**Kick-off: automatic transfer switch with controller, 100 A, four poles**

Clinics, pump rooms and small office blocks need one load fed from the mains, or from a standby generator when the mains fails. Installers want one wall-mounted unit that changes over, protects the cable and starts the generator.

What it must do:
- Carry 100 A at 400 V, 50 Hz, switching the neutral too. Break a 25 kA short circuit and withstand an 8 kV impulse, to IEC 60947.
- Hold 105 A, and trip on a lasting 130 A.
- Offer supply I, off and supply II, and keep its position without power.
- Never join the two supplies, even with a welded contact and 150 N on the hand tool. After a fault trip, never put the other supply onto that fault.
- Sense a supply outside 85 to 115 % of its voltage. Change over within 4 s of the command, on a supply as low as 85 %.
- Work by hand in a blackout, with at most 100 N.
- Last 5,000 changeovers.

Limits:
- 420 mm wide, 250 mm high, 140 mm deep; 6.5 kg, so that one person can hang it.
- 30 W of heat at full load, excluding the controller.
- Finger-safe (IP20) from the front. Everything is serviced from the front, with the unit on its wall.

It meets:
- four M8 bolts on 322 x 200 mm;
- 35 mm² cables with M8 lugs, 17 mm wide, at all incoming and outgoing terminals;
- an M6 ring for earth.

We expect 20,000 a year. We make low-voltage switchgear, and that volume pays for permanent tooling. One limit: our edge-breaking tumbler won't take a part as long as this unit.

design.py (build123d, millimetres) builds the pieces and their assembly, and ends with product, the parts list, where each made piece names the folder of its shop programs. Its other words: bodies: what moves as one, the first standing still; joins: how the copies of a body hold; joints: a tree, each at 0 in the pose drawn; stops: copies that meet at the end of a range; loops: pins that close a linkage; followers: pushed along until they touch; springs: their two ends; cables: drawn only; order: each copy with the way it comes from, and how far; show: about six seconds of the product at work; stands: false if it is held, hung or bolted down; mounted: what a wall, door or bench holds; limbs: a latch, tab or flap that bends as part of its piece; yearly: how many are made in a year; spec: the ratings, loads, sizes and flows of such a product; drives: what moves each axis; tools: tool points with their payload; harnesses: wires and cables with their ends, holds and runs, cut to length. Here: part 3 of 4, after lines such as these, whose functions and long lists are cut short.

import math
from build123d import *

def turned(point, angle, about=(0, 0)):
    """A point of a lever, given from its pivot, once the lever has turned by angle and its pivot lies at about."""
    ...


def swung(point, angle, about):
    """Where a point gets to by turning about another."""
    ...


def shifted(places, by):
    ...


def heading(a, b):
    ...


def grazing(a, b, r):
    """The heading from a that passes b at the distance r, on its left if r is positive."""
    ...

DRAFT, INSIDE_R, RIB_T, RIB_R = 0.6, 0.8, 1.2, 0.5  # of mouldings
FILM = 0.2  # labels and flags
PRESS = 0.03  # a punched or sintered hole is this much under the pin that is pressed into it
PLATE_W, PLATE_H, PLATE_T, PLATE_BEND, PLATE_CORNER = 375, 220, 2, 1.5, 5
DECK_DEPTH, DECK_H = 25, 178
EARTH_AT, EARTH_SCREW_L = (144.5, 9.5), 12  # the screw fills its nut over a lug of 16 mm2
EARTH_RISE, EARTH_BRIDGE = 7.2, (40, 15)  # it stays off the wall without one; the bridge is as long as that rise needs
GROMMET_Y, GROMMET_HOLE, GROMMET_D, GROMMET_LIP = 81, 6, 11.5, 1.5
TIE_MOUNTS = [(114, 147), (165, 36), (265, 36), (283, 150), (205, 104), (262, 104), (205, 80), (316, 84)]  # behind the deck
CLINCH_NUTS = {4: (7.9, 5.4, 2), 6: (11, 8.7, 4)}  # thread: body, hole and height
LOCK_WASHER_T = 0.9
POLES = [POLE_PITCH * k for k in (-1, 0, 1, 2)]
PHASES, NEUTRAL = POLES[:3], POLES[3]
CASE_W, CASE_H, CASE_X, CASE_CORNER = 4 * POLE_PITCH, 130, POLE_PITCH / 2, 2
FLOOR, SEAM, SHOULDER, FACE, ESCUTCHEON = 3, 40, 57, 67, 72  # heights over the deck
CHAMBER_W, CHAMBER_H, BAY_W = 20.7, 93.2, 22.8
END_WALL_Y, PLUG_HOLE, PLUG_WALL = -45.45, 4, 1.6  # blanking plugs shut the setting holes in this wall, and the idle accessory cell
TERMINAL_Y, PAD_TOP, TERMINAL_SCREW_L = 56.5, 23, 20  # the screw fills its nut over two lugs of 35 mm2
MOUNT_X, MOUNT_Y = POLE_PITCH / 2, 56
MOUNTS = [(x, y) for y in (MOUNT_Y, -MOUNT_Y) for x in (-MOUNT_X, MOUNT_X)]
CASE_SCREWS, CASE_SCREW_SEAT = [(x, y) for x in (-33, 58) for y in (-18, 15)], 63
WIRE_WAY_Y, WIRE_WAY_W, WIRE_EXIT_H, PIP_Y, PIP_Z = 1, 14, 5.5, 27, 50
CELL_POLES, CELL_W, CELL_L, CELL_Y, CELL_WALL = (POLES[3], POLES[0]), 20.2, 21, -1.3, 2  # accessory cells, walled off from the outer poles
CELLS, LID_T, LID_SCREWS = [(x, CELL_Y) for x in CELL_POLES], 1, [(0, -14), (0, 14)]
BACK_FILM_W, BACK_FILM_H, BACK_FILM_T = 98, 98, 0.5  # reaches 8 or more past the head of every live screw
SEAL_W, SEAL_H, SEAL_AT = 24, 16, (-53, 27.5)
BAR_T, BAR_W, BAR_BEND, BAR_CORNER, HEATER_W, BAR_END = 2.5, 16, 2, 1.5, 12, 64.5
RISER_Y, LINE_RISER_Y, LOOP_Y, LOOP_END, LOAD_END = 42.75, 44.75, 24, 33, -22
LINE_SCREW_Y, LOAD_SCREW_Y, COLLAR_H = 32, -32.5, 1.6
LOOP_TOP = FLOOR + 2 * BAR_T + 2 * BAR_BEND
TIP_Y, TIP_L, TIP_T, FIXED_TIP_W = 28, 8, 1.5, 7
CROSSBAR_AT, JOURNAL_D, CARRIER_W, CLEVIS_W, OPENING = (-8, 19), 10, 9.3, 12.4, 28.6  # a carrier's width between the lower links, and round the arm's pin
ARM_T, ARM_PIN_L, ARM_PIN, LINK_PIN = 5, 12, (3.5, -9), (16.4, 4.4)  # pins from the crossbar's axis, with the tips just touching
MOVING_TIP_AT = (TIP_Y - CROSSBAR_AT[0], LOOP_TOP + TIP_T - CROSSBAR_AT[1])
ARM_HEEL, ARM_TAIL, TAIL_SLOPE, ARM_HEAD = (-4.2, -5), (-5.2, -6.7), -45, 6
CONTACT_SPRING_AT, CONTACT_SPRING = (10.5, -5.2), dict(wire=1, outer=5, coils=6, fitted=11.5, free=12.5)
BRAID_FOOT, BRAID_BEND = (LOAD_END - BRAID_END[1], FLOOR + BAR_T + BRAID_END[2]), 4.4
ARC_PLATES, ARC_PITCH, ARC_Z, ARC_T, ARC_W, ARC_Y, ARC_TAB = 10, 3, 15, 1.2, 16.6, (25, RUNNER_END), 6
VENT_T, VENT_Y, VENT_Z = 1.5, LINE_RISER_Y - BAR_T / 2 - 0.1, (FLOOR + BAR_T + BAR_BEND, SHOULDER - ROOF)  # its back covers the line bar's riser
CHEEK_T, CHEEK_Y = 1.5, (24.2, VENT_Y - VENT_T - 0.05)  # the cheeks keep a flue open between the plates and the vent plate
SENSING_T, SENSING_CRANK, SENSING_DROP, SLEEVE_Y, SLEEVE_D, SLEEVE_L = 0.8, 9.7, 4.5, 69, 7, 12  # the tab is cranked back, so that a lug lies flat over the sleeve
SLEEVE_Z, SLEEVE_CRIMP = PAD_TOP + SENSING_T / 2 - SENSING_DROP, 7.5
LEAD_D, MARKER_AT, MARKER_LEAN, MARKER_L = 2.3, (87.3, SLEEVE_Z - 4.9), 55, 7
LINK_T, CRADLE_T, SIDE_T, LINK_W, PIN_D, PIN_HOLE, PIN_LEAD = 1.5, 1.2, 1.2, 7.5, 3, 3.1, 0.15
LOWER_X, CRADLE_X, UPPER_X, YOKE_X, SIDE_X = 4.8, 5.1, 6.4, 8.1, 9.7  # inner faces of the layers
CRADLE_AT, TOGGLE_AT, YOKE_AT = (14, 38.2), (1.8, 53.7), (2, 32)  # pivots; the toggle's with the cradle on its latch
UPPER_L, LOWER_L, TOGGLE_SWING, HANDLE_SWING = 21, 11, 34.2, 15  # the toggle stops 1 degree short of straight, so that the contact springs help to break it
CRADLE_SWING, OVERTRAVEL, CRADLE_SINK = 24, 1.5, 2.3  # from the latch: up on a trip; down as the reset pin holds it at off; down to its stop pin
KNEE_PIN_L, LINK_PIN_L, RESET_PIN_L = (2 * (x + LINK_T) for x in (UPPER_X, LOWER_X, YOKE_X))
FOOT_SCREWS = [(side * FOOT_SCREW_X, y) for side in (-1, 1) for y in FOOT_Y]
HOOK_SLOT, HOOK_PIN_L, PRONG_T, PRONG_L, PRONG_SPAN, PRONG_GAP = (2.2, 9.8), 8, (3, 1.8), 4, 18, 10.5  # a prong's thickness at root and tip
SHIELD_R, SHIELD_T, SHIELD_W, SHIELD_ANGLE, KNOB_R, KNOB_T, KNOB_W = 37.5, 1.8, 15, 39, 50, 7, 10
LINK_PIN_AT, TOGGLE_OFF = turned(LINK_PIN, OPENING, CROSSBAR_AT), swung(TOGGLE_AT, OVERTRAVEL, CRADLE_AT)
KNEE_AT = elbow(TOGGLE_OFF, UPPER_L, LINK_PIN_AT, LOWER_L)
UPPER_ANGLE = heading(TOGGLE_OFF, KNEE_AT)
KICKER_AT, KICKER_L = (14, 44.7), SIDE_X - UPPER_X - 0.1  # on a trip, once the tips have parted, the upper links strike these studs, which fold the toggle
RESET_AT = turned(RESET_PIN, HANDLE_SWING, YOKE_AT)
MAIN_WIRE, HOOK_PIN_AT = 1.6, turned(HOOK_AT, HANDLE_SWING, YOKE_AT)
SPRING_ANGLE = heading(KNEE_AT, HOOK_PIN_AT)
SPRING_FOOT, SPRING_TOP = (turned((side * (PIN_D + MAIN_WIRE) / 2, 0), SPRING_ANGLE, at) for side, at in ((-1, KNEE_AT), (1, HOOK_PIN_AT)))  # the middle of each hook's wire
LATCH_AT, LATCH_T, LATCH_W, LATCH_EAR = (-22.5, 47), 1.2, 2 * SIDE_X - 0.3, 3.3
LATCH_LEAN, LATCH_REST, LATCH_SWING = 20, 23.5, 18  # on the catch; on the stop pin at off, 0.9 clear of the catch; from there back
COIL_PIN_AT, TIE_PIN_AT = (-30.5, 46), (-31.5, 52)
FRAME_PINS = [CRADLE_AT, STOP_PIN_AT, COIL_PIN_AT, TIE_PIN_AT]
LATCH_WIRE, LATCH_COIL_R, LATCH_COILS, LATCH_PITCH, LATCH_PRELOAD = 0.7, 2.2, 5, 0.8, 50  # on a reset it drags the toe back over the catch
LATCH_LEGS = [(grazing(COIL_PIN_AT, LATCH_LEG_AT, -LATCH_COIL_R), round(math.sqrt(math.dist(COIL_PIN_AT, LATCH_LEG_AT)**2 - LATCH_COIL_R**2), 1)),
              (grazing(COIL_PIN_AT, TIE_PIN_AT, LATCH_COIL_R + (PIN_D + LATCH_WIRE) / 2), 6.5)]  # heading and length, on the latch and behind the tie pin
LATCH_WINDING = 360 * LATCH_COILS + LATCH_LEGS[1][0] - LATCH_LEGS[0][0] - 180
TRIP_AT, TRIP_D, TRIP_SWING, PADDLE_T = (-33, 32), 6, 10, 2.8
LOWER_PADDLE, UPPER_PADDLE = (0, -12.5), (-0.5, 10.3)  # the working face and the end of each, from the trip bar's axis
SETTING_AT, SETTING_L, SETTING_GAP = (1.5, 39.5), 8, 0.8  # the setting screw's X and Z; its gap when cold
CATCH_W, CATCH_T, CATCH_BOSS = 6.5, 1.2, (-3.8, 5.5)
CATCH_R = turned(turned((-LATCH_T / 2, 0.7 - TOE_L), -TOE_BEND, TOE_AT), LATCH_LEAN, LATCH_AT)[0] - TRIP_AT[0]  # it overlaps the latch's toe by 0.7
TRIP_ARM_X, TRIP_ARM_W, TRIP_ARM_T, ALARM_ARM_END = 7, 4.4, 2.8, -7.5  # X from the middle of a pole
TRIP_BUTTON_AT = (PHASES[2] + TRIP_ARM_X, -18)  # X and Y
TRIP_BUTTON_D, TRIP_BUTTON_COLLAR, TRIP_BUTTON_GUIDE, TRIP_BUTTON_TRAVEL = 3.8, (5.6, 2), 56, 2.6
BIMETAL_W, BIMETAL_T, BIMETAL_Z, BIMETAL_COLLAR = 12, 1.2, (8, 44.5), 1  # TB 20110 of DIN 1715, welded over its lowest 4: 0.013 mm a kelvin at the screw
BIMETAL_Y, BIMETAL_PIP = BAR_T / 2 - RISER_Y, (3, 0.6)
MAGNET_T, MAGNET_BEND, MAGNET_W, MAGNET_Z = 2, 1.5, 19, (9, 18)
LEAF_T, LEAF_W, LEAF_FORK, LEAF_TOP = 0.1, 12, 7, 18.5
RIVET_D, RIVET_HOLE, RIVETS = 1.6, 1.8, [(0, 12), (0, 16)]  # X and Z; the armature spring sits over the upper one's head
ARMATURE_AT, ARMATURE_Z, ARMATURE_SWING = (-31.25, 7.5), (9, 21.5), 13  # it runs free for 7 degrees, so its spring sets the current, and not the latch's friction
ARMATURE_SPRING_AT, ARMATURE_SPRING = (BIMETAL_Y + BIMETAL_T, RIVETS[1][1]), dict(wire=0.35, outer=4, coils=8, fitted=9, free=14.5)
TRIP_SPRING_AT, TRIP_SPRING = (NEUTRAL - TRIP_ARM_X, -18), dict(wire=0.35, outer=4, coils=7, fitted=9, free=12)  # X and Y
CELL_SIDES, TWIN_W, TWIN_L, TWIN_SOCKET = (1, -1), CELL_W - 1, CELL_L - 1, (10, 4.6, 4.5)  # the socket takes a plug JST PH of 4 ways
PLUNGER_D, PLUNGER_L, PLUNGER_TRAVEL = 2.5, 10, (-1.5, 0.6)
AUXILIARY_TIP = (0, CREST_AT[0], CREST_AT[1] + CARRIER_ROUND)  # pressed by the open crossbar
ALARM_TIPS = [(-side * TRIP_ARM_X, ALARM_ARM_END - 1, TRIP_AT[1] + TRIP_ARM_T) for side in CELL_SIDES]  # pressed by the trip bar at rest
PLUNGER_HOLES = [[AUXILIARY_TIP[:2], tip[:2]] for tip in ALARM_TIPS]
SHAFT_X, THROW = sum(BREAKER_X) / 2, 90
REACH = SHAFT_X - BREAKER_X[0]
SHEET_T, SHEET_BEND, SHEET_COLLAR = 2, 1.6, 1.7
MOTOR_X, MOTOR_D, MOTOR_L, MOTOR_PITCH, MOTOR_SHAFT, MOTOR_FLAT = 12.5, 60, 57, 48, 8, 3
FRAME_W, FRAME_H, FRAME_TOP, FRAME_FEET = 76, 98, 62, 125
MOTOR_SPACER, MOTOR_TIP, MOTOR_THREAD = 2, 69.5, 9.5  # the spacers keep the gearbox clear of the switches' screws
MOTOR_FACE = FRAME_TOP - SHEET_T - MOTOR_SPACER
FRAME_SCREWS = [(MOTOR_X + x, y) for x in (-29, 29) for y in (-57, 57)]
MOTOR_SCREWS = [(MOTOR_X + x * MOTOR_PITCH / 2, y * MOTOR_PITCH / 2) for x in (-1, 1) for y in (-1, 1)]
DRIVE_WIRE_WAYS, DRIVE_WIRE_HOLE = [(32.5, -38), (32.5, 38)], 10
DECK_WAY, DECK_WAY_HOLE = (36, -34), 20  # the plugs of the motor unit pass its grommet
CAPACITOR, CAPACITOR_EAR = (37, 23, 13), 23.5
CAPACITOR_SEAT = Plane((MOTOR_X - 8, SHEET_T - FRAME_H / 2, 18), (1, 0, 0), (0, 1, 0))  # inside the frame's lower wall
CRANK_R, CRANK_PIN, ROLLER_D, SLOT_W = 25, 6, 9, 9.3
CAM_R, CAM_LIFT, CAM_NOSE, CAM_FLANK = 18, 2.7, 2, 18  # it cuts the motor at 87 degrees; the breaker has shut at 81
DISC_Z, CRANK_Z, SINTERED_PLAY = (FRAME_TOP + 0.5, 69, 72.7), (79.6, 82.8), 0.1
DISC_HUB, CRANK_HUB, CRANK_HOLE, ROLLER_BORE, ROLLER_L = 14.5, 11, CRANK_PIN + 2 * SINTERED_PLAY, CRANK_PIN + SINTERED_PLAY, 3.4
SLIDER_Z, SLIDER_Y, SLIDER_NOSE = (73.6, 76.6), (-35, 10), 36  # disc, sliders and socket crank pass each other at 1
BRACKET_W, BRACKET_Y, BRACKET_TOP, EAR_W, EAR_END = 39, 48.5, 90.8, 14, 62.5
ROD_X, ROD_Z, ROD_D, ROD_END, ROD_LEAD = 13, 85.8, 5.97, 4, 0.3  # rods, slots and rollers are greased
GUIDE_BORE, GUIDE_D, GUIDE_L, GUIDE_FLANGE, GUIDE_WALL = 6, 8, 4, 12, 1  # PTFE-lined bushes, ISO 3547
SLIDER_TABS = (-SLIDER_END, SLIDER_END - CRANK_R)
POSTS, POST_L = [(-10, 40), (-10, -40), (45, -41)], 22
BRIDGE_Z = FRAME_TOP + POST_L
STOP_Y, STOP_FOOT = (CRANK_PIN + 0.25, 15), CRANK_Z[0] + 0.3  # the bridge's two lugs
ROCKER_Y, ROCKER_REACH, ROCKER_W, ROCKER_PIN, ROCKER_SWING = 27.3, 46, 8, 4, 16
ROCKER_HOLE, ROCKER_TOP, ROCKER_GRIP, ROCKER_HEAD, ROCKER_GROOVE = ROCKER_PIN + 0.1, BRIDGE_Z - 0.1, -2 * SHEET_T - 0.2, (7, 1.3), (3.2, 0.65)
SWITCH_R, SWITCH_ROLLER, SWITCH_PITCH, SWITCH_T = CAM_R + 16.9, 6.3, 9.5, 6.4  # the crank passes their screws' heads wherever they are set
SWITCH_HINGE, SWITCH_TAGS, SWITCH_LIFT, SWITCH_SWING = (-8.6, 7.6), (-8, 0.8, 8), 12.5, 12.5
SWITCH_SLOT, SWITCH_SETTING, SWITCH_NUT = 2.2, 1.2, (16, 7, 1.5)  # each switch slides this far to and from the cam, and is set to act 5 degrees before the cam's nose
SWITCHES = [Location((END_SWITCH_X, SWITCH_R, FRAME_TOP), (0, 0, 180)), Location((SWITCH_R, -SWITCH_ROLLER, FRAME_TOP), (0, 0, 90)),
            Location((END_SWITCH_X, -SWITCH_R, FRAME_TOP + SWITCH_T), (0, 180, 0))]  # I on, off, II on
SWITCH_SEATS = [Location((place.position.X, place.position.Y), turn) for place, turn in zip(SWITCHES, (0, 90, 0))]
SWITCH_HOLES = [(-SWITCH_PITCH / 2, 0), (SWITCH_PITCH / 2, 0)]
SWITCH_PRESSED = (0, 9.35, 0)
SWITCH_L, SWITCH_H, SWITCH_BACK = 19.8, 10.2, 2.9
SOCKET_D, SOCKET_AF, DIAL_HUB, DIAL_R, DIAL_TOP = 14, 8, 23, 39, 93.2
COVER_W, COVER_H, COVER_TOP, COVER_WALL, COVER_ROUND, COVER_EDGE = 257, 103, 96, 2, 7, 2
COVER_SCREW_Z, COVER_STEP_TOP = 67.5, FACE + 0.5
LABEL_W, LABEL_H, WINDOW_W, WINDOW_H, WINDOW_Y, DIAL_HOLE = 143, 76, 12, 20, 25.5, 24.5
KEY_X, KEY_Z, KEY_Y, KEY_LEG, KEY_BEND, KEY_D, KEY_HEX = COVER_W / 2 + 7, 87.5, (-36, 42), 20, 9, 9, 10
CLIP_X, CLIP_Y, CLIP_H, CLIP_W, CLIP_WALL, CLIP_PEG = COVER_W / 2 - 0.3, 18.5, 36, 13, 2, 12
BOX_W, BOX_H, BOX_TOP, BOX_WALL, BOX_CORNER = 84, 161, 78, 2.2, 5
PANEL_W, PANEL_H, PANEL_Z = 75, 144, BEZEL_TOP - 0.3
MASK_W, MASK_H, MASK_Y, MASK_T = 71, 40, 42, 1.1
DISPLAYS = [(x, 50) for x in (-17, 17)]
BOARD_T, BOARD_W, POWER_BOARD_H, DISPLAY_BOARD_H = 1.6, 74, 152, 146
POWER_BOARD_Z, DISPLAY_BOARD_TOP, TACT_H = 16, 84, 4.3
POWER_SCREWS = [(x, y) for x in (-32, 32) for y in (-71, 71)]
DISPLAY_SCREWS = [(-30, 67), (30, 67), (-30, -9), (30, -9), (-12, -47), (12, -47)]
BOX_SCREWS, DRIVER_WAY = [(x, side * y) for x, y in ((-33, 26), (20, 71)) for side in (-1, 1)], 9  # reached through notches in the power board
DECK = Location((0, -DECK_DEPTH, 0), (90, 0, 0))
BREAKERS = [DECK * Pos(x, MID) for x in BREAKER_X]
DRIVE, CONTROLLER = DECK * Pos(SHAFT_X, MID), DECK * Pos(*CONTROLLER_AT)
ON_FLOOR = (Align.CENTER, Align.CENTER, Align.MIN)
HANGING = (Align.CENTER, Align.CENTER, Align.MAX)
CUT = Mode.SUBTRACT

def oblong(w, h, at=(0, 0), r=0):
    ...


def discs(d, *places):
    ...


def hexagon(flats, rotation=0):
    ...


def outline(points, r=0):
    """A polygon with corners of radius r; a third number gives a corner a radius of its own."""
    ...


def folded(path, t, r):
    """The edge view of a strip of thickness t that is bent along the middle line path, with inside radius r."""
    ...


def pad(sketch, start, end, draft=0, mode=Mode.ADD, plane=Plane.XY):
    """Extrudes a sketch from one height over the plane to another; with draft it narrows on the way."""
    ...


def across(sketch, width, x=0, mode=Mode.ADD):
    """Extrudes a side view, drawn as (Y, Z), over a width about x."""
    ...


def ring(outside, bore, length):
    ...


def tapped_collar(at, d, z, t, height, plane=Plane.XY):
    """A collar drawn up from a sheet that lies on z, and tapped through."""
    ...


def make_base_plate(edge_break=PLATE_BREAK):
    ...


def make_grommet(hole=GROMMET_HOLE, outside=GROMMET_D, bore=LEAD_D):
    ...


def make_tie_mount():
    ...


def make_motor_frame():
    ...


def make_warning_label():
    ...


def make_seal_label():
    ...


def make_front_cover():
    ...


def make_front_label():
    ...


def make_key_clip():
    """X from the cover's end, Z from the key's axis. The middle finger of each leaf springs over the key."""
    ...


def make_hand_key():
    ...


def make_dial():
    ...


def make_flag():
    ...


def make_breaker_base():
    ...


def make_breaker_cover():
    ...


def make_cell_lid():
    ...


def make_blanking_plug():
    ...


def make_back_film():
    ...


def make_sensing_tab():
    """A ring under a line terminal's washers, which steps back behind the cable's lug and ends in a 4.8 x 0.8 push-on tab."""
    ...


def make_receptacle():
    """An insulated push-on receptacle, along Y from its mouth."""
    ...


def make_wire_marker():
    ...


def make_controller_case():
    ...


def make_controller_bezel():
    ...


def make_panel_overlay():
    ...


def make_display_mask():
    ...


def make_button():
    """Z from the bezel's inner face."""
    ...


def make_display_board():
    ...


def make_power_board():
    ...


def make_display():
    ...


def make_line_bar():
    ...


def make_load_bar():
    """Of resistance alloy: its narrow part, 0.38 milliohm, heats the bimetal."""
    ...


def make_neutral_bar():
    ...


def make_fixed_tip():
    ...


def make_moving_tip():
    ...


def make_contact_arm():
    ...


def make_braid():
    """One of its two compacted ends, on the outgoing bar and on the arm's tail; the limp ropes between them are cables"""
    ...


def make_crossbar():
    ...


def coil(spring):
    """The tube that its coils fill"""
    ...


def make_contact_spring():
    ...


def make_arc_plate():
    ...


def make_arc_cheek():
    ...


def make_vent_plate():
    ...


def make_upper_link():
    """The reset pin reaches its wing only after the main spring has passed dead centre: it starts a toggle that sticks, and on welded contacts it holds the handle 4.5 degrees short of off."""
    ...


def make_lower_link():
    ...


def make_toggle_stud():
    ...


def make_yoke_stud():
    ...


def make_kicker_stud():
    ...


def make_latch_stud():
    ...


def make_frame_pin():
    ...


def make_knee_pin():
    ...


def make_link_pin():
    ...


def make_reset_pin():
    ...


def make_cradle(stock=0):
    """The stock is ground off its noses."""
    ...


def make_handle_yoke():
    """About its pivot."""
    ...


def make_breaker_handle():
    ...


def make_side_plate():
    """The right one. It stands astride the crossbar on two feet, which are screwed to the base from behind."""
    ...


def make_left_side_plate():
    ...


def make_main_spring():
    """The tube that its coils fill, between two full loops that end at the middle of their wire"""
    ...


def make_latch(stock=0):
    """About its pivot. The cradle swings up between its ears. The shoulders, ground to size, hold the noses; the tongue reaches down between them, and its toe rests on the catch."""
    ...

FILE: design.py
def latch_spring_path():
    """About its pin, from the tip that lies on the middle of the latch's tongue."""
    (down, first), (up, second) = LATCH_LEGS
    length = LATCH_PITCH * LATCH_WINDING / 360
    with BuildLine() as path:
        coils = Plane.YZ * Rot(0, 0, down + 90) * Helix(LATCH_PITCH, length, LATCH_COIL_R, mode=Mode.PRIVATE)
        Line(coils @ 0 + (0, *turned((first, 0), down)), coils @ 0)
        add(coils)
        Line(coils @ 1, coils @ 1 + (0, *turned((second, 0), up)))
    return path.wire()


def make_latch_spring():
    path = latch_spring_path()
    with BuildPart() as spring:
        sweep(Plane(path @ 0, z_dir=path % 0) * discs(LATCH_WIRE), path)
    return spring.part


def make_catch():
    with BuildPart() as catch:
        pad(oblong(CATCH_W, CATCH_R + 2, (0, CATCH_R / 2 - 1), 0.6) - discs(2.5, (0, 1.5)), 0, CATCH_T)  # the trip bar is moulded through the hole
    return catch.part


def make_trip_bar():
    width = CHAMBER_W - 1.2
    x0, x1 = POLES[0] - width / 2, TRIP_SPRING_AT[0] + TRIP_ARM_W / 2 + 0.2
    with BuildPart() as bar:
        across(discs(TRIP_D), x1 - x0, (x0 + x1) / 2)
        for x in PHASES:
            pad(oblong(width, PADDLE_T, (x, LOWER_PADDLE[0] - PADDLE_T / 2)), 0, LOWER_PADDLE[1], DRAFT)  # the armature strikes this
            pad(oblong(6, PADDLE_T, (x + SETTING_AT[0], UPPER_PADDLE[0] + PADDLE_T / 2)), 0, UPPER_PADDLE[1], DRAFT)  # the bimetal's setting screw pushes this
        for height in (-3.2, 3.8):
            pad(oblong(CATCH_W + 4, CATCH_BOSS[1] - CATCH_BOSS[0], (0, sum(CATCH_BOSS) / 2)), 0, height, DRAFT)
        add(make_catch(), mode=CUT)
        arms = [(POLES[0] + TRIP_ARM_X, ALARM_ARM_END), (NEUTRAL - TRIP_ARM_X, ALARM_ARM_END), (TRIP_BUTTON_AT[0], TRIP_BUTTON_AT[1] + 2.5)]
        for x, y in shifted(arms, (0, -TRIP_AT[0])):  # for an alarm switch in either outer pole, and for the trip button
            pad(oblong(TRIP_ARM_W, y, (x, y / 2), 1), 0, TRIP_ARM_T, DRAFT)
        pad(discs(2.8, (TRIP_SPRING_AT[0], TRIP_SPRING_AT[1] - TRIP_AT[0])), 0, -2, 5)
    return bar.part


def make_trip_button():
    """Trips the breaker for a test. The trip spring holds the trip bar against its foot, and its collar against the cover."""
    with BuildPart() as button:
        pad(discs(TRIP_BUTTON_D), TRIP_AT[1] + TRIP_ARM_T, FACE)
        fillet(button.edges().sort_by(Axis.Z)[0], 1.5)
        fillet(button.edges().sort_by(Axis.Z)[-1], 0.6)
        pad(discs(TRIP_BUTTON_COLLAR[0]), TRIP_BUTTON_GUIDE, TRIP_BUTTON_GUIDE - TRIP_BUTTON_COLLAR[1])
    return button.part


def make_trip_spring():
    return coil(TRIP_SPRING)


def make_bimetal():
    with BuildPart() as strip:
        pad(oblong(BIMETAL_W, BIMETAL_Z[1] - BIMETAL_Z[0], (0, sum(BIMETAL_Z) / 2), 1), 0, -BIMETAL_T, plane=Plane.XZ)
        tapped_collar(SETTING_AT, 3, -BIMETAL_T, BIMETAL_T, BIMETAL_COLLAR, Plane.XZ)
        pip, height = discs(BIMETAL_PIP[0], RIVETS[1]), BIMETAL_PIP[1]  # half sheared; it locates the armature spring
        pad(pip, -BIMETAL_T, -BIMETAL_T - height, plane=Plane.XZ)
        pad(pip, 0, -height, mode=CUT, plane=Plane.XZ)
    return strip.part


def make_magnet_yoke():
    """Its poles lean, so that the armature shuts flat on them."""
    x, back = (MAGNET_W - MAGNET_T) / 2, -RISER_Y - (BAR_T + MAGNET_T) / 2
    poles = [turned((LEAF_T / 2, up), ARMATURE_SWING, ARMATURE_AT) for up in (0, MAGNET_Z[1])]
    with BuildPart() as yoke:
        pad(folded([(-x, ARMATURE_AT[0] + 1), (-x, back), (x, back), (x, ARMATURE_AT[0] + 1)], MAGNET_T, MAGNET_BEND), *MAGNET_Z)
        across(outline([*poles, (0, MAGNET_Z[0])]), MAGNET_W, mode=CUT)
    return yoke.part


def make_armature():
    with BuildPart() as armature:
        pad(oblong(MAGNET_W, ARMATURE_Z[1] - ARMATURE_Z[0], (0, sum(ARMATURE_Z) / 2), 1) - discs(RIVET_HOLE, *RIVETS), 0, -MAGNET_T, plane=Plane.XZ)
    return armature.part


def make_armature_spring():
    return coil(ARMATURE_SPRING)


def make_armature_leaf():
    """The armature's hinge. Its two feet stand astride the load bar's collar."""
    y, foot = ARMATURE_AT[0], FLOOR + BAR_T + LEAF_T / 2
    with BuildPart() as leaf:
        across(folded([(y - 6, foot), (y, foot), (y, LEAF_TOP)], LEAF_T, 1.2), LEAF_W)
        pad(oblong(LEAF_FORK, 2 * ARMATURE_Z[0] + 2, r=1) + discs(RIVET_HOLE, *RIVETS), 0, RISER_Y, mode=CUT, plane=Plane.XZ)
        fillet(leaf.edges().filter_by(Axis.Z).group_by(Axis.Y)[0] + leaf.edges().filter_by(Axis.Y).group_by(Axis.Z)[-1], 0.5)
    return leaf.part


# Drive

def make_motor_case():
    with BuildPart() as motor:
        pad(oblong(MOTOR_D, MOTOR_D, (MOTOR_X, 0), 5), 0, -22)  # gearbox
        pad(discs(MOTOR_D - 1, (MOTOR_X, 0)), -22, -MOTOR_L)
        fillet(motor.edges().group_by(Axis.Z)[0], 2)
        pad(discs(14), 0, FRAME_TOP - MOTOR_FACE)
        pad(discs(MOTOR_SHAFT + 0.06), FRAME_TOP - MOTOR_FACE, -12, mode=CUT)
        pad(discs(4, *MOTOR_SCREWS), 0, -8, mode=CUT)
    return motor.part


def flatted(play=0):
    return discs(MOTOR_SHAFT + play) - oblong(MOTOR_SHAFT, 4, (0, MOTOR_FLAT + 2 + play / 2))


def make_motor_shaft():
    with BuildPart() as shaft:
        pad(discs(MOTOR_SHAFT), -12, DISC_Z[0] - MOTOR_FACE)
        pad(flatted(), 0, MOTOR_TIP - MOTOR_FACE)
        pad(discs(4), MOTOR_TIP - MOTOR_FACE, MOTOR_TIP - MOTOR_FACE - MOTOR_THREAD, mode=CUT)
    return shaft.part


def crank_plan(hub):
    return discs(2 * hub) + discs(2 * CRANK_PIN, (0, -CRANK_R)) + outline([(1 - hub, -3), (0.2 - CRANK_PIN, -CRANK_R - 1.4), (CRANK_PIN - 0.2, -CRANK_R - 1.4), (hub - 1, -3)])


def cam_plan():
    foot, nose = turned((CAM_R - 0.2, 0), CAM_FLANK), (CAM_R + CAM_LIFT - CAM_NOSE, 0)
    crest = turned((0, CAM_NOSE), grazing(foot, nose, CAM_NOSE), nose)
    return discs(2 * CAM_R) + discs(2 * CAM_NOSE, nose) + outline([(0, 0), (foot[0], -foot[1]), (crest[0], -crest[1]), crest, foot])


def sleeve_plan():
    """With a keyway for the dial behind a flat of the socket"""
    return discs(SOCKET_D - 0.06) - oblong(2, 2, (SOCKET_D / 2 + 0.2, 0))


def socket_plan():
    """Takes a hexagon key of 8."""
    return hexagon(SOCKET_AF + 0.15, rotation=30)


def make_drive_disc():
    """A crank on top of the cam that works the three position switches"""
    with BuildPart() as disc:
        pad(cam_plan(), DISC_Z[0], DISC_Z[2])
        pad(crank_plan(DISC_HUB), DISC_Z[1], DISC_Z[2])
        pad(flatted(SINTERED_PLAY), DISC_Z[0], MOTOR_TIP, mode=CUT)
        pad(discs(CRANK_PIN - PRESS, (0, -CRANK_R)), DISC_Z[1], DISC_Z[2], mode=CUT)
        with Locations((0, 0, DISC_Z[2])):
            CounterSinkHole(2.25, 4.48, counter_sink_angle=90)
    return disc.part


def make_socket_crank():
    with BuildPart() as crank:
        pad(crank_plan(CRANK_HUB) - discs(CRANK_HOLE, (0, -CRANK_R)), *CRANK_Z)
        pad(sleeve_plan(), CRANK_Z[1], COVER_TOP + 0.3)
        chamfer(crank.edges().group_by(Axis.Z)[-1].filter_by(GeomType.CIRCLE), 0.3)
        pad(socket_plan(), CRANK_Z[0], COVER_TOP + 1, mode=CUT)
    return crank.part


def make_crank_roller():
    return ring(ROLLER_D, ROLLER_BORE, ROLLER_L)


def slider(side, z):
    """The crank pin lifts it along the straight half of the slot, and locks it at off in the curved half"""
    x, swing = side * REACH, math.radians(HANDLE_SWING)
    (low, high), tab = SLIDER_TABS, ROD_Z + 6.2 - z
    lean = (z - YOKE_AT[1]) * math.tan(swing) - (KNOB_T / 2 - 0.05) / math.cos(swing)
    opens, closes = YOKE_AT[0] - lean, YOKE_AT[0] + lean - CRANK_R
    with BuildPart() as part:
        across(folded([(low, tab), (low, SHEET_T / 2), (high, SHEET_T / 2), (high, tab)], SHEET_T, SHEET_BEND), BRACKET_W, x)
        fillet(part.edges().filter_by(Axis.Y).group_by(Axis.Z)[-1], 3)
        pad(outline([(x, SLIDER_Y[0]), (-side * SLIDER_NOSE, SLIDER_Y[0], 4), (-side * SLIDER_NOSE, SLIDER_Y[1], 4), (x, SLIDER_Y[1])]), 0, SHEET_T)
        with BuildSketch():
            SlotArc(Edge.make_three_point_arc(*[turned((0, -CRANK_R), side * a) for a in (0, THROW / 2, THROW + 2)]), SLOT_W)
            with Locations((-side * (CRANK_R + 0.5) / 2, -CRANK_R)):
                SlotCenterToCenter(CRANK_R + 0.5, SLOT_W)
            with Locations((x, (opens + closes) / 2)):
                RectangleRounded(KNOB_W + 4, opens - closes, 1)  # takes the breaker's handle
        extrude(amount=SHEET_T, mode=CUT)
        pad(discs(GUIDE_D, (x - ROD_X, ROD_Z - z), (x + ROD_X, ROD_Z - z)), -BRACKET_Y, BRACKET_Y, mode=CUT, plane=Plane.XZ)
    return part.part


def make_left_slider():
    return slider(-1, SLIDER_Z[0])


def make_right_slider():
    return slider(1, SLIDER_Z[1])


def make_rod_bracket():
    wall, foot = BRACKET_Y - SHEET_T / 2, SHOULDER + SHEET_T / 2
    with BuildPart() as bracket:
        across(folded([(EAR_END, foot), (wall, foot), (wall, BRACKET_TOP)], SHEET_T, 1), BRACKET_W)
        pad(oblong(BRACKET_W - 2 * EAR_W, 10, (0, SHOULDER), 1), 0, -EAR_END, mode=CUT, plane=Plane.XZ)
        fillet(bracket.edges().filter_by(Axis.Z).group_by(Axis.Y)[-1] + bracket.edges().filter_by(Axis.Y).group_by(Axis.Z)[-1], 1.5)
        pad(discs(9, (-MOUNT_X, EAR_END + 2.8), (MOUNT_X, EAR_END + 2.8)) + discs(4.5, *MOUNTS[:2]), SHOULDER, SHOULDER + SHEET_T, mode=CUT)
        seats = discs(ROD_END + 0.1, (-ROD_X, ROD_Z)) + oblong(ROD_END + 0.7, ROD_END + 0.1, (ROD_X, ROD_Z), 1.8)
        pad(seats, 0, -BRACKET_Y, mode=CUT, plane=Plane.XZ)  # the slot lets the rods take the slider's pitch
        tapped_collar((0, COVER_SCREW_Z), 4, -BRACKET_Y, SHEET_T, SHEET_COLLAR, Plane.XZ)
    return bracket.part


def make_guide_rod():
    with BuildPart() as rod:
        Cylinder(ROD_END / 2, 2 * BRACKET_Y)
        chamfer(rod.edges().filter_by(GeomType.CIRCLE), ROD_LEAD)
        Cylinder(ROD_D / 2, 2 * (BRACKET_Y - SHEET_T))
    return rod.part


def make_guide_bush():
    with BuildPart() as bush:
        Cylinder(GUIDE_FLANGE / 2, GUIDE_WALL, align=ON_FLOOR)
        Cylinder(GUIDE_D / 2, GUIDE_L - GUIDE_WALL, align=HANGING)
        chamfer(bush.edges().sort_by(Axis.Z)[0], 0.3)
        Hole(GUIDE_BORE / 2)
    return bush.part


def make_bridge():
    """Its lugs stop the socket crank at both ends, so that the hand key can't force the sliders"""
    (low, high), wing, foot = STOP_Y, CRANK_R - 1.5 * SHEET_T, STOP_FOOT - BRIDGE_Z
    with BuildPart() as bridge:
        pad(outline([(-16, 46), (6, 46), (wing, high, 0), (wing, -5), (51, -36), (51, -46.5), (-16, -46.5), (-wing, -5), (-wing, high, 0)], 4), 0, SHEET_T)
        pad(folded([(-CRANK_R, foot), (-CRANK_R, SHEET_T / 2), (CRANK_R, SHEET_T / 2), (CRANK_R, foot)], SHEET_T, SHEET_BEND), -low, -high, plane=Plane.XZ)
        pad(discs(SOCKET_D + 2) + discs(4.5, *POSTS) + discs(ROCKER_HOLE, (0, ROCKER_Y)), 0, SHEET_T, mode=CUT)
    return bridge.part


def make_bush():
    with BuildPart() as bush:
        Cylinder(11, 1, align=HANGING)
        Cylinder(SOCKET_D / 2 + 1, 3, align=ON_FLOOR)
        Hole(SOCKET_D / 2 + 0.03)
    return bush.part


def make_interlock_rocker():
    """A slider that rises to on swings the far end down onto the other"""
    x, top = ROCKER_REACH - SHEET_T / 2, ROCKER_TOP - SHEET_T / 2
    with BuildPart() as rocker:
        pad(folded([(-x, SLIDER_Z[0] - 1), (-x, top), (x, top), (x, SLIDER_Z[0] - 1)], SHEET_T, SHEET_BEND), -ROCKER_W / 2, ROCKER_W / 2, plane=Plane.XZ)
        pad(outline([(-20, -ROCKER_W / 2), (0, -6.5, 6), (20, -ROCKER_W / 2), (20, ROCKER_W / 2), (0, 6.5, 6), (-20, ROCKER_W / 2)]), top - SHEET_T / 2, top + SHEET_T / 2)
        pad(discs(ROCKER_HOLE), BRIDGE_Z, CRANK_Z[0], mode=CUT)
    return rocker.part


def make_rocker_pin():
    """Z from the bridge's front face."""
    head, (d, height), (root, width) = ROCKER_GRIP, ROCKER_HEAD, ROCKER_GROOVE
    with BuildPart() as pin:
        pad(discs(ROCKER_PIN), head, SHEET_T)
        chamfer(pin.edges().sort_by(Axis.Z)[-1], 0.3)
        pad(discs(d), head, head - height)
        chamfer(pin.edges().sort_by(Axis.Z)[0], 0.3)
        pad(discs(ROCKER_PIN + 1) - discs(root), 0, width, mode=CUT)  # groove for an E-clip DIN 6799 3.2
    return pin.part


def make_post():
    with BuildPart() as post:
        pad(hexagon(7), 0, POST_L)
        pad(discs(4), 0, -8)
        pad(discs(4), POST_L, POST_L - 8, mode=CUT)
    return post.part


def make_capacitor():
    length, height, thickness = CAPACITOR
    with BuildPart() as capacitor:
        pad(oblong(length, height, r=1.5), 0, thickness)
        pad(oblong(14, 10, (2.5 - CAPACITOR_EAR, 0), 3) - discs(4.3, (-CAPACITOR_EAR, 0)), 0, 2)
    return capacitor.part


def make_switch_case():
    with BuildPart() as case:
        pad(oblong(SWITCH_L, SWITCH_H, (0, SWITCH_H / 2 - SWITCH_BACK), 0.4) - discs(2.35, *SWITCH_HOLES), 0, SWITCH_T)
        pad(discs(2.6, SWITCH_HINGE), 0, SWITCH_T)
        pad(discs(1.3, SWITCH_HINGE), 0, SWITCH_T, mode=CUT)
        pad(oblong(4, 3, (SWITCH_HINGE[0], SWITCH_HINGE[1] + 1.2)), 1.3, SWITCH_T - 1.3, mode=CUT)
        for x in SWITCH_TAGS:
            pad(oblong(0.5, 6.4, (x, -6.1)), 1.6, SWITCH_T - 1.6)
    return case.part


def make_switch_nut():
    """A strip behind the motor frame that takes both screws of a position switch"""
    length, width, thickness = SWITCH_NUT
    with BuildPart() as strip:
        pad(oblong(length, width, r=1.5) - discs(2, *SWITCH_HOLES), 0, thickness)
    return strip.part


def make_twin_switch_case(k):
    """A closed cassette. Two collars round its plungers fill the holes in the cell's floor; its socket faces the flank's wire exit."""
    side, (wide, high, deep) = CELL_SIDES[k], TWIN_SOCKET
    with BuildPart() as case:
        pad(oblong(TWIN_W, TWIN_L, (0, CELL_Y), 1), SEAM, FACE - LID_T)
        pad(discs(PLUG_HOLE - 0.2, *PLUNGER_HOLES[k]), SEAM, SEAM - PLUG_WALL)
        pad(discs(PLUNGER_D + 0.1, *PLUNGER_HOLES[k]), SEAM - PLUG_WALL, SEAM + 7, mode=CUT)
        across(oblong(wide, high, (WIRE_WAY_Y, SEAM + WIRE_EXIT_H / 2)), 2 * deep, side * TWIN_W / 2, CUT)
    return case.part


def make_switch_plunger():
    """Z from its tip."""
    with BuildPart() as plunger:
        Cylinder(PLUNGER_D / 2, PLUNGER_L, align=ON_FLOOR)
        fillet(plunger.edges().sort_by(Axis.Z)[0], 1)
    return plunger.part


def make_switch_lever():
    """About its hinge, along X."""
    with BuildPart() as lever:
        pad(discs(1.2), 0, SWITCH_T)
        pad(oblong(17, 0.3, (8.5, 0)) + oblong(2, 3.4, (16, 1.7)), 1.4, SWITCH_T - 1.4)
        pad(discs(4.8, (16, 3.4)), 1.7, SWITCH_T - 1.7)
    return lever.part


# Standard parts

PAN_HEADS = {2: (4, 1.6), 2.9: (5.5, 2.4), 4: (8, 3.1), 6: (12, 4.6)}
LOW_HEAD = (8, 2)  # of the cover screws: the terminal screws' key passes over it


def make_pan_screw(d, length, head=None):
    head, height = head or PAN_HEADS[d]
    with BuildPart() as screw:
        Cylinder(head / 2, height, align=ON_FLOOR)
        fillet(screw.edges().sort_by(Axis.Z)[-1], height / 2)
        Cylinder(d / 2, length, align=HANGING)
        pad(oblong(head / 2, d / 5) + oblong(d / 5, head / 2), height, height / 3, mode=CUT)
    return screw.part


def make_terminal_screw():
    """Its low head lets it rise 6.5 clear of the bar under the cover's roof, so that lugs slide in beneath it."""
    with BuildPart() as screw:
        with BuildSketch(Plane.XZ):
            with BuildLine():
                Polyline((2.8, 4.4), (0, 4.4), (0, 0), (7, 0), (7, 0.7))
                RadiusArc((2.8, 4.4), (7, 0.7), 7.5)
            make_face()
        revolve()
        Cylinder(4, TERMINAL_SCREW_L, align=HANGING)
        pad(hexagon(5), 4.4, 1.4, mode=CUT)
    return screw.part


def make_sunk_screw(d, length):
    with BuildPart() as screw:
        Cone(d / 2, 1.12 * d, 0.62 * d, align=HANGING)
        Cylinder(d / 2, length, align=HANGING)
        pad(hexagon(d / 2 + 0.5), 0, -0.4 * d, mode=CUT)
    return screw.part


def make_rivet(d, grip):
    """As set, with a round head at each end."""
    with BuildPart() as rivet:
        with Locations((0, 0, -0.34 * d)):
            Sphere(0.94 * d)
        split(bisect_by=Plane.XY)
        Cylinder(d / 2, grip / 2, align=HANGING)
        mirror(about=Plane.XY.offset(-grip / 2))
    return rivet.part


def make_setting_screw():
    with BuildPart() as screw:
        Cylinder(1.5, SETTING_L, align=HANGING)
        pad(hexagon(1.5), 0, -2, mode=CUT)
    return screw.part


def make_nut(d, flats, height):
    with BuildPart() as nut:
        pad(hexagon(flats) - discs(d), 0, height)
    return nut.part


def make_lock_nut():
    with BuildPart() as nut:
        pad(hexagon(7), 0, 3.2)
        pad(discs(6.6), 3.2, 5)
        fillet(nut.edges().sort_by(Axis.Z)[-1], 0.5)
        Hole(2)
    return nut.part

def make_clinch_nut(d):
    body, hole, height = CLINCH_NUTS[d]
    with BuildPart() as nut:
        Cylinder(body / 2, height, align=ON_FLOOR)
        Cylinder(hole / 2, 0.9, align=HANGING)
        Hole(d / 2)
    return nut.part


def make_split_ring(outside, bore, thickness, gap):
    with BuildPart() as washer:
        pad(discs(outside) - discs(bore) - oblong(gap, outside, (0, -outside / 2)), 0, thickness)
    return washer.part


def make_dowel(d, length, lead=0.3):
    with BuildPart() as dowel:
        Cylinder(d / 2, length, align=ON_FLOOR)
        chamfer(dowel.edges().filter_by(GeomType.CIRCLE), lead)
    return dowel.part


if __name__ == "__main__":
    def each(piece, *patterns):
        """Copies of a piece at every place of the first pattern, times every place of the next."""
        places = [Location()]
        for pattern in patterns:
            places = [a * b for a in places for b in (pattern if isinstance(pattern, list) else [pattern])]
        return [place * piece for place in places]

    def spots(places, z=0, turn=(0, 0, 0)):
        return [Location((x, y, z), turn) for x, y in places]

    def lever(at, angle=0, x=0):
        return Location((x, *at), (angle, 0, 0))

    def layers(at, angle, inner, t=LINK_T):
        return [lever(at, angle, side * (inner + t / 2)) for side in (-1, 1)]

    def axle(at, length, x=0):
        return Location((x - length / 2, *at), (0, 90, 0))

    def studs(at, shoulder):
        return [Location((side * shoulder, *at), (0, side * 90, 0)) for side in (-1, 1)]

    OVER = (180, 0, 0)
    poles = [b * Pos(x, 0) for b in BREAKERS for x in POLES]
    phases = [b * Pos(x, 0) for b in BREAKERS for x in PHASES]
    cells = [b * Pos(x, 0) for b, x in zip(BREAKERS, CELL_POLES)]
    idle_holes = [b * Pos(x + dx, y, SEAM) for b, x, holes in zip(BREAKERS, CELL_POLES[::-1], PLUNGER_HOLES[::-1]) for dx, y in holes]
    terminals = [Pos(0, TERMINAL_Y, PAD_TOP + SENSING_T), Location((0, -TERMINAL_Y, PAD_TOP), (0, 0, 180))]
    crossbar, yoke, trip = lever(CROSSBAR_AT, OPENING), lever(YOKE_AT, HANDLE_SWING), lever(TRIP_AT)
    capacitor = DRIVE * CAPACITOR_SEAT.location
    earth = DECK * Pos(*EARTH_AT, PLATE_T + EARTH_RISE - DECK_DEPTH)
    receptacle, sleeve = make_receptacle(), Pos(0, SLEEVE_Y, SLEEVE_Z)
    flag, in_window = make_flag(), Pos(0, WINDOW_Y, DIAL_TOP)
    button, screw_m4, lock_washer = make_button(), make_pan_screw(4, 8), make_split_ring(7.6, 4.1, LOCK_WASHER_T, 0.5)
    guides = [lever((y + side * SHEET_T / 2, ROD_Z), -90 * side, x) for y, side in zip(SLIDER_TABS, (-1, 1)) for x in (-ROD_X, ROD_X)]
    both_ends = [Rot(0, 0, 0), Rot(0, 0, 180)]
    lean = math.tan(math.radians(DRAFT))
    seal = Location((CASE_X - CASE_W / 2 + (SEAM - SEAL_AT[1]) * lean, *SEAL_AT), (0, -90 - DRAFT, 0))

    assembly = Compound(children=[
        DECK * make_base_plate(),  # Base plate-1
        *each(make_clinch_nut(4), BREAKERS, spots(MOUNTS, -PLATE_T, OVER)),  # Clinch nut
        *each(make_grommet(), poles, Pos(0, GROMMET_Y)),  # Lead grommet
        *each(make_grommet(DRIVE_WIRE_HOLE, 14, 7.5), DRIVE, spots(DRIVE_WIRE_WAYS, FRAME_TOP)),  # Drive grommet
        DRIVE * Pos(*DECK_WAY) * make_grommet(DECK_WAY_HOLE, 23.5, 17.5),  # Deck grommet-1
        *each(make_tie_mount(), DECK, spots(TIE_MOUNTS, -PLATE_T, OVER)),  # Tie mount
        earth * Location((0, 0, -PLATE_T), OVER) * make_clinch_nut(6),  # Earth nut-1
        earth * ring(12, 6.4, 1.6),  # Earth washer-1
        earth * Pos(0, 0, 1.6) * make_split_ring(11.8, 6.1, 1.6, 0.8),  # Earth spring washer-1
        earth * Pos(0, 0, 3.2) * make_pan_screw(6, EARTH_SCREW_L),  # Earth screw-1

        *each(make_breaker_base(), BREAKERS),  # Breaker base
        *each(make_breaker_cover(), BREAKERS),  # Breaker cover
        *each(make_pan_screw(2.9, 32), BREAKERS, spots(CASE_SCREWS, CASE_SCREW_SEAT)),  # Case screw
        *each(make_back_film(), BREAKERS, Pos(CASE_X, 0)),  # Back film
        *each(make_seal_label(), BREAKERS, seal),  # Seal label
        *each(make_line_bar(), poles),  # Line bar
        *each(make_load_bar(), phases),  # Load bar
        *each(make_neutral_bar(), BREAKERS, Pos(NEUTRAL, 0)),  # Neutral bar
        *each(make_sunk_screw(3, 8), poles, spots([(0, LINE_SCREW_Y), (0, LOAD_SCREW_Y)], BACK_FILM_T, OVER)),  # Bar screw
        *each(make_nut(8, 13, 6.8), poles, spots([(0, TERMINAL_Y), (0, -TERMINAL_Y)], PAD_TOP - BAR_T, OVER)),  # Terminal nut
        *each(ring(16, 8.4, 1.6), poles, terminals),  # Terminal washer
        *each(make_split_ring(14.8, 8.1, 2, 1), poles, terminals, Pos(0, 0, 1.6)),  # Terminal spring washer
        *each(make_terminal_screw(), poles, terminals, Pos(0, 0, 3.6)),  # Terminal screw
        *each(make_sensing_tab(), poles, Pos(0, TERMINAL_Y, PAD_TOP)),  # Sensing tab
        *each(receptacle, poles[0::4], sleeve),  # Yellow receptacle
        *each(receptacle, poles[1::4], sleeve),  # Green receptacle
        *each(receptacle, poles[2::4], sleeve),  # Red receptacle
        *each(receptacle, poles[3::4], sleeve),  # Blue receptacle
        *each(make_wire_marker(), poles, lever(MARKER_AT, 90 - MARKER_LEAN), Pos(0, 0, -MARKER_L / 2)),  # Wire marker
        *each(make_fixed_tip(), poles, Pos(0, TIP_Y, LOOP_TOP)),  # Fixed tip
        *each(make_crossbar(), BREAKERS, crossbar),  # Crossbar
        *each(make_contact_arm(), poles, crossbar),  # Contact arm
        *each(make_moving_tip(), poles, crossbar, lever(MOVING_TIP_AT)),  # Moving tip
        *each(make_dowel(PIN_D, ARM_PIN_L), poles, crossbar, axle(ARM_PIN, ARM_PIN_L)),  # Arm pin
        *each(make_contact_spring(), poles, crossbar, lever(CONTACT_SPRING_AT)),  # Contact spring
        *each(make_braid(), poles, [lever(BRAID_FOOT), crossbar * lever(ARM_TAIL, TAIL_SLOPE)]),  # Braid
        *each(make_arc_plate(), poles, [Pos(0, 0, ARC_Z + k * ARC_PITCH) for k in range(ARC_PLATES)]),  # Arc plate
        *each(make_arc_cheek(), poles, layers((0, 0), 0, ARC_W / 2, CHEEK_T)),  # Arc cheek
        *each(make_vent_plate(), poles, lever((VENT_Y, 0), 90)),  # Vent plate
        *each(make_side_plate(), BREAKERS),  # Side plate
        *each(make_left_side_plate(), BREAKERS),  # Left side plate
        *each(make_sunk_screw(3, 5), BREAKERS, spots(FOOT_SCREWS, BACK_FILM_T, OVER)),  # Foot screw
        *each(make_frame_pin(), BREAKERS, [axle(at, 0) for at in FRAME_PINS]),  # Frame pin
        *each(make_cradle(), BREAKERS, lever(swung((0, 0), OVERTRAVEL, CRADLE_AT), OVERTRAVEL)),  # Cradle
        *each(make_upper_link(), BREAKERS, layers(TOGGLE_OFF, UPPER_ANGLE, UPPER_X)),  # Upper link
        *each(make_lower_link(), BREAKERS, layers(KNEE_AT, heading(KNEE_AT, LINK_PIN_AT), LOWER_X)),  # Lower link
        *each(make_knee_pin(), BREAKERS, axle(KNEE_AT, KNEE_PIN_L)),  # Knee pin
        *each(make_link_pin(), BREAKERS, axle(LINK_PIN_AT, LINK_PIN_L)),  # Link pin
        *each(make_toggle_stud(), BREAKERS, studs(TOGGLE_OFF, UPPER_X)),  # Toggle stud
        *each(make_yoke_stud(), BREAKERS, studs(YOKE_AT, SIDE_X)),  # Yoke stud
        *each(make_kicker_stud(), BREAKERS, studs(KICKER_AT, SIDE_X)),  # Kicker stud
        *each(make_latch_stud(), BREAKERS, studs(LATCH_AT, SIDE_X)),  # Latch stud
        *each(make_handle_yoke(), BREAKERS, yoke),  # Handle yoke
        *each(make_reset_pin(), BREAKERS, axle(RESET_AT, RESET_PIN_L)),  # Reset pin
        *each(make_breaker_handle(), BREAKERS, yoke),  # Breaker handle
        *each(make_main_spring(), BREAKERS, lever(SPRING_FOOT, SPRING_ANGLE - 90), Rot(0, 0, 90)),  # Main spring
        *each(make_dowel(PIN_D, HOOK_PIN_L), BREAKERS, axle(HOOK_PIN_AT, HOOK_PIN_L)),  # Hook pin
        *each(make_trip_bar(), BREAKERS, trip),  # Trip bar
        *each(make_catch(), BREAKERS, trip),  # Catch
        *each(make_latch(), BREAKERS, lever(LATCH_AT, LATCH_REST)),  # Latch
        *each(make_latch_spring(), BREAKERS, lever(COIL_PIN_AT)),  # Latch spring
        *each(make_trip_button(), BREAKERS, Pos(*TRIP_BUTTON_AT)),  # Trip button
        *each(make_setting_screw(), phases, lever((TRIP_AT[0] + UPPER_PADDLE[0] - SETTING_GAP - SETTING_L, SETTING_AT[1]), 90, SETTING_AT[0])),  # Setting screw
        *each(make_blanking_plug(), [pole * lever((END_WALL_Y - PLUG_WALL / 2, SETTING_AT[1]), 90, SETTING_AT[0]) for pole in phases] + idle_holes),  # Blanking plug
        *each(make_trip_spring(), BREAKERS, Pos(*TRIP_SPRING_AT, TRIP_AT[1] - TRIP_SPRING["fitted"])),  # Trip spring
        *each(make_bimetal(), phases, Pos(0, BIMETAL_Y)),  # Bimetal
        *each(make_magnet_yoke(), phases),  # Magnet yoke
        *each(make_armature_leaf(), phases),  # Armature leaf
        *each(make_armature(), phases, Pos(0, ARMATURE_AT[0] + LEAF_T / 2)),  # Armature
        *each(make_rivet(RIVET_D, LEAF_T + MAGNET_T), phases, [lever((ARMATURE_AT[0] - LEAF_T / 2, z), 90, x) for x, z in RIVETS]),  # Armature rivet
        *each(make_armature_spring(), phases, lever(ARMATURE_SPRING_AT, -90)),  # Armature spring
        cells[0] * make_twin_switch_case(0),  # Right twin switch case-1
        cells[1] * make_twin_switch_case(1),  # Left twin switch case-1
        *each(make_switch_plunger(), cells, Pos(*AUXILIARY_TIP)),  # Auxiliary switch plunger
        *each(make_switch_plunger(), [cell * Pos(*tip) for cell, tip in zip(cells, ALARM_TIPS)]),  # Alarm switch plunger
        *each(make_cell_lid(), BREAKERS, spots(CELLS, FACE - LID_T)),  # Cell lid
        *each(make_pan_screw(2.9, 8), BREAKERS, spots(CELLS, FACE), spots(LID_SCREWS)),  # Lid screw

        DRIVE * make_motor_frame(),  # Motor frame-1
        *each(lock_washer, DRIVE, spots(FRAME_SCREWS, SHEET_T)),  # Frame spring washer
        *each(screw_m4, DRIVE, spots(FRAME_SCREWS, SHEET_T + LOCK_WASHER_T)),  # Frame screw
        DRIVE * Location((MOTOR_X, FRAME_H / 2, 22), (-90, 0, 0)) * make_warning_label(),  # Warning label-1
        DRIVE * Pos(0, 0, MOTOR_FACE) * make_motor_case(),  # Motor case-1
        DRIVE * Pos(0, 0, MOTOR_FACE) * make_motor_shaft(),  # Motor shaft-1
        *each(ring(8, 4.3, MOTOR_SPACER), DRIVE, spots(MOTOR_SCREWS, MOTOR_FACE)),  # Motor spacer
        *each(lock_washer, DRIVE, spots(MOTOR_SCREWS, FRAME_TOP)),  # Motor spring washer
        *each(make_pan_screw(4, 10), DRIVE, spots(MOTOR_SCREWS, FRAME_TOP + LOCK_WASHER_T)),  # Motor screw
        capacitor * make_capacitor(),  # Motor capacitor-1
        capacitor * Location((-CAPACITOR_EAR, 0, -SHEET_T), OVER) * make_pan_screw(4, 10),  # Capacitor screw-1
        capacitor * Pos(-CAPACITOR_EAR, 0, 2) * make_lock_nut(),  # Capacitor nut-1
        DRIVE * make_drive_disc(),  # Drive disc-1
        DRIVE * Pos(0, 0, DISC_Z[2]) * make_sunk_screw(4, 10),  # Disc screw-1
        DRIVE * Pos(0, -CRANK_R, DISC_Z[1]) * make_dowel(CRANK_PIN, 14),  # Crank pin-1
        *each(make_crank_roller(), DRIVE, [Pos(0, -CRANK_R, z) for z in (DISC_Z[2], CRANK_Z[0] - ROLLER_L)]),  # Crank roller
        *each(make_switch_nut(), DRIVE, SWITCH_SEATS, Pos(0, 0, FRAME_TOP - SHEET_T - SWITCH_NUT[2])),  # Switch nut
        *each(make_switch_case(), DRIVE, SWITCHES),  # Switch case
        *each(make_switch_lever(), DRIVE, [place * Location(SWITCH_HINGE, SWITCH_LIFT - a) for place, a in zip(SWITCHES, SWITCH_PRESSED)]),  # Switch lever
        *each(make_pan_screw(2, 10), DRIVE, SWITCH_SEATS, spots(SWITCH_HOLES, FRAME_TOP + SWITCH_T)),  # Switch screw
        DRIVE * Pos(0, 0, SLIDER_Z[0]) * make_left_slider(),  # Left slider-1
        DRIVE * Pos(0, 0, SLIDER_Z[1]) * make_right_slider(),  # Right slider-1
        *each(make_guide_bush(), BREAKERS, guides),  # Guide bush
        *each(make_guide_rod(), BREAKERS, spots([(-ROD_X, 0), (ROD_X, 0)], ROD_Z, (90, 0, 0))),  # Guide rod
        *each(make_rod_bracket(), BREAKERS, both_ends),  # Rod bracket
        *each(lock_washer, BREAKERS, spots(MOUNTS, SHOULDER + SHEET_T)),  # Bracket spring washer
        *each(make_pan_screw(4, 65), BREAKERS, spots(MOUNTS, SHOULDER + SHEET_T + LOCK_WASHER_T)),  # Breaker screw
        *each(make_post(), DRIVE, spots(POSTS, FRAME_TOP)),  # Post
        *each(make_lock_nut(), DRIVE, spots(POSTS, FRAME_TOP - SHEET_T, OVER)),  # Post nut
        DRIVE * make_socket_crank(),  # Socket crank-1
        DRIVE * Pos(0, 0, BRIDGE_Z) * make_bridge(),  # Bridge-1
        DRIVE * Pos(0, 0, BRIDGE_Z) * make_bush(),  # Bush-1
        *each(lock_washer, DRIVE, spots(POSTS, BRIDGE_Z + SHEET_T)),  # Bridge spring washer
        *each(screw_m4, DRIVE, spots(POSTS, BRIDGE_Z + SHEET_T + LOCK_WASHER_T)),  # Bridge screw
        DRIVE * Pos(0, ROCKER_Y) * make_interlock_rocker(),  # Interlock rocker-1
        DRIVE * Pos(0, ROCKER_Y, BRIDGE_Z + SHEET_T) * make_rocker_pin(),  # Rocker pin-1
        DRIVE * Pos(0, ROCKER_Y, BRIDGE_Z + SHEET_T) * make_split_ring(7, 3.2, 0.6, 2.7),  # Rocker clip-1
        DRIVE * make_dial(),  # Dial-1
        DRIVE * in_window * flag,  # Off flag-1
        *each(flag, DRIVE, [Rot(0, 0, -THROW), Rot(0, 0, THROW)], in_window),  # On flag

        DRIVE * make_front_cover(),  # Front cover-1
        DRIVE * Pos(0, 0, COVER_TOP - FILM) * make_front_label(),  # Front label-1
        *each(make_pan_screw(4, 8, LOW_HEAD), BREAKERS, both_ends, lever((COVER_H / 2 - (COVER_SCREW_Z - SHOULDER) * lean, COVER_SCREW_Z), -90)),  # Cover screw
        DRIVE * Pos(CLIP_X, CLIP_Y, KEY_Z) * make_key_clip(),  # Key clip-1
        DRIVE * Pos(KEY_X, 0, KEY_Z) * make_hand_key(),  # Hand key-1

        CONTROLLER * make_controller_case(),  # Controller case-1
        *each(screw_m4, CONTROLLER, spots(BOX_SCREWS, BOX_WALL)),  # Controller screw
        CONTROLLER * Pos(0, 0, POWER_BOARD_Z) * make_power_board(),  # Power board-1
        CONTROLLER * make_controller_bezel(),  # Controller bezel-1
        CONTROLLER * Pos(0, 0, PANEL_Z) * make_panel_overlay(),  # Panel overlay-1
        CONTROLLER * Pos(0, 0, PANEL_Z - MASK_T) * make_display_mask(),  # Display mask-1
        CONTROLLER * Pos(0, 0, DISPLAY_BOARD_TOP - BOARD_T) * make_display_board(),  # Display board-1
        *each(make_pan_screw(2.9, 8), CONTROLLER, spots(POWER_SCREWS, POWER_BOARD_Z + BOARD_T) + spots(DISPLAY_SCREWS, DISPLAY_BOARD_TOP - BOARD_T, OVER)),  # Board screw
        *each(make_display(), CONTROLLER, spots(DISPLAYS, DISPLAY_BOARD_TOP)),  # Display
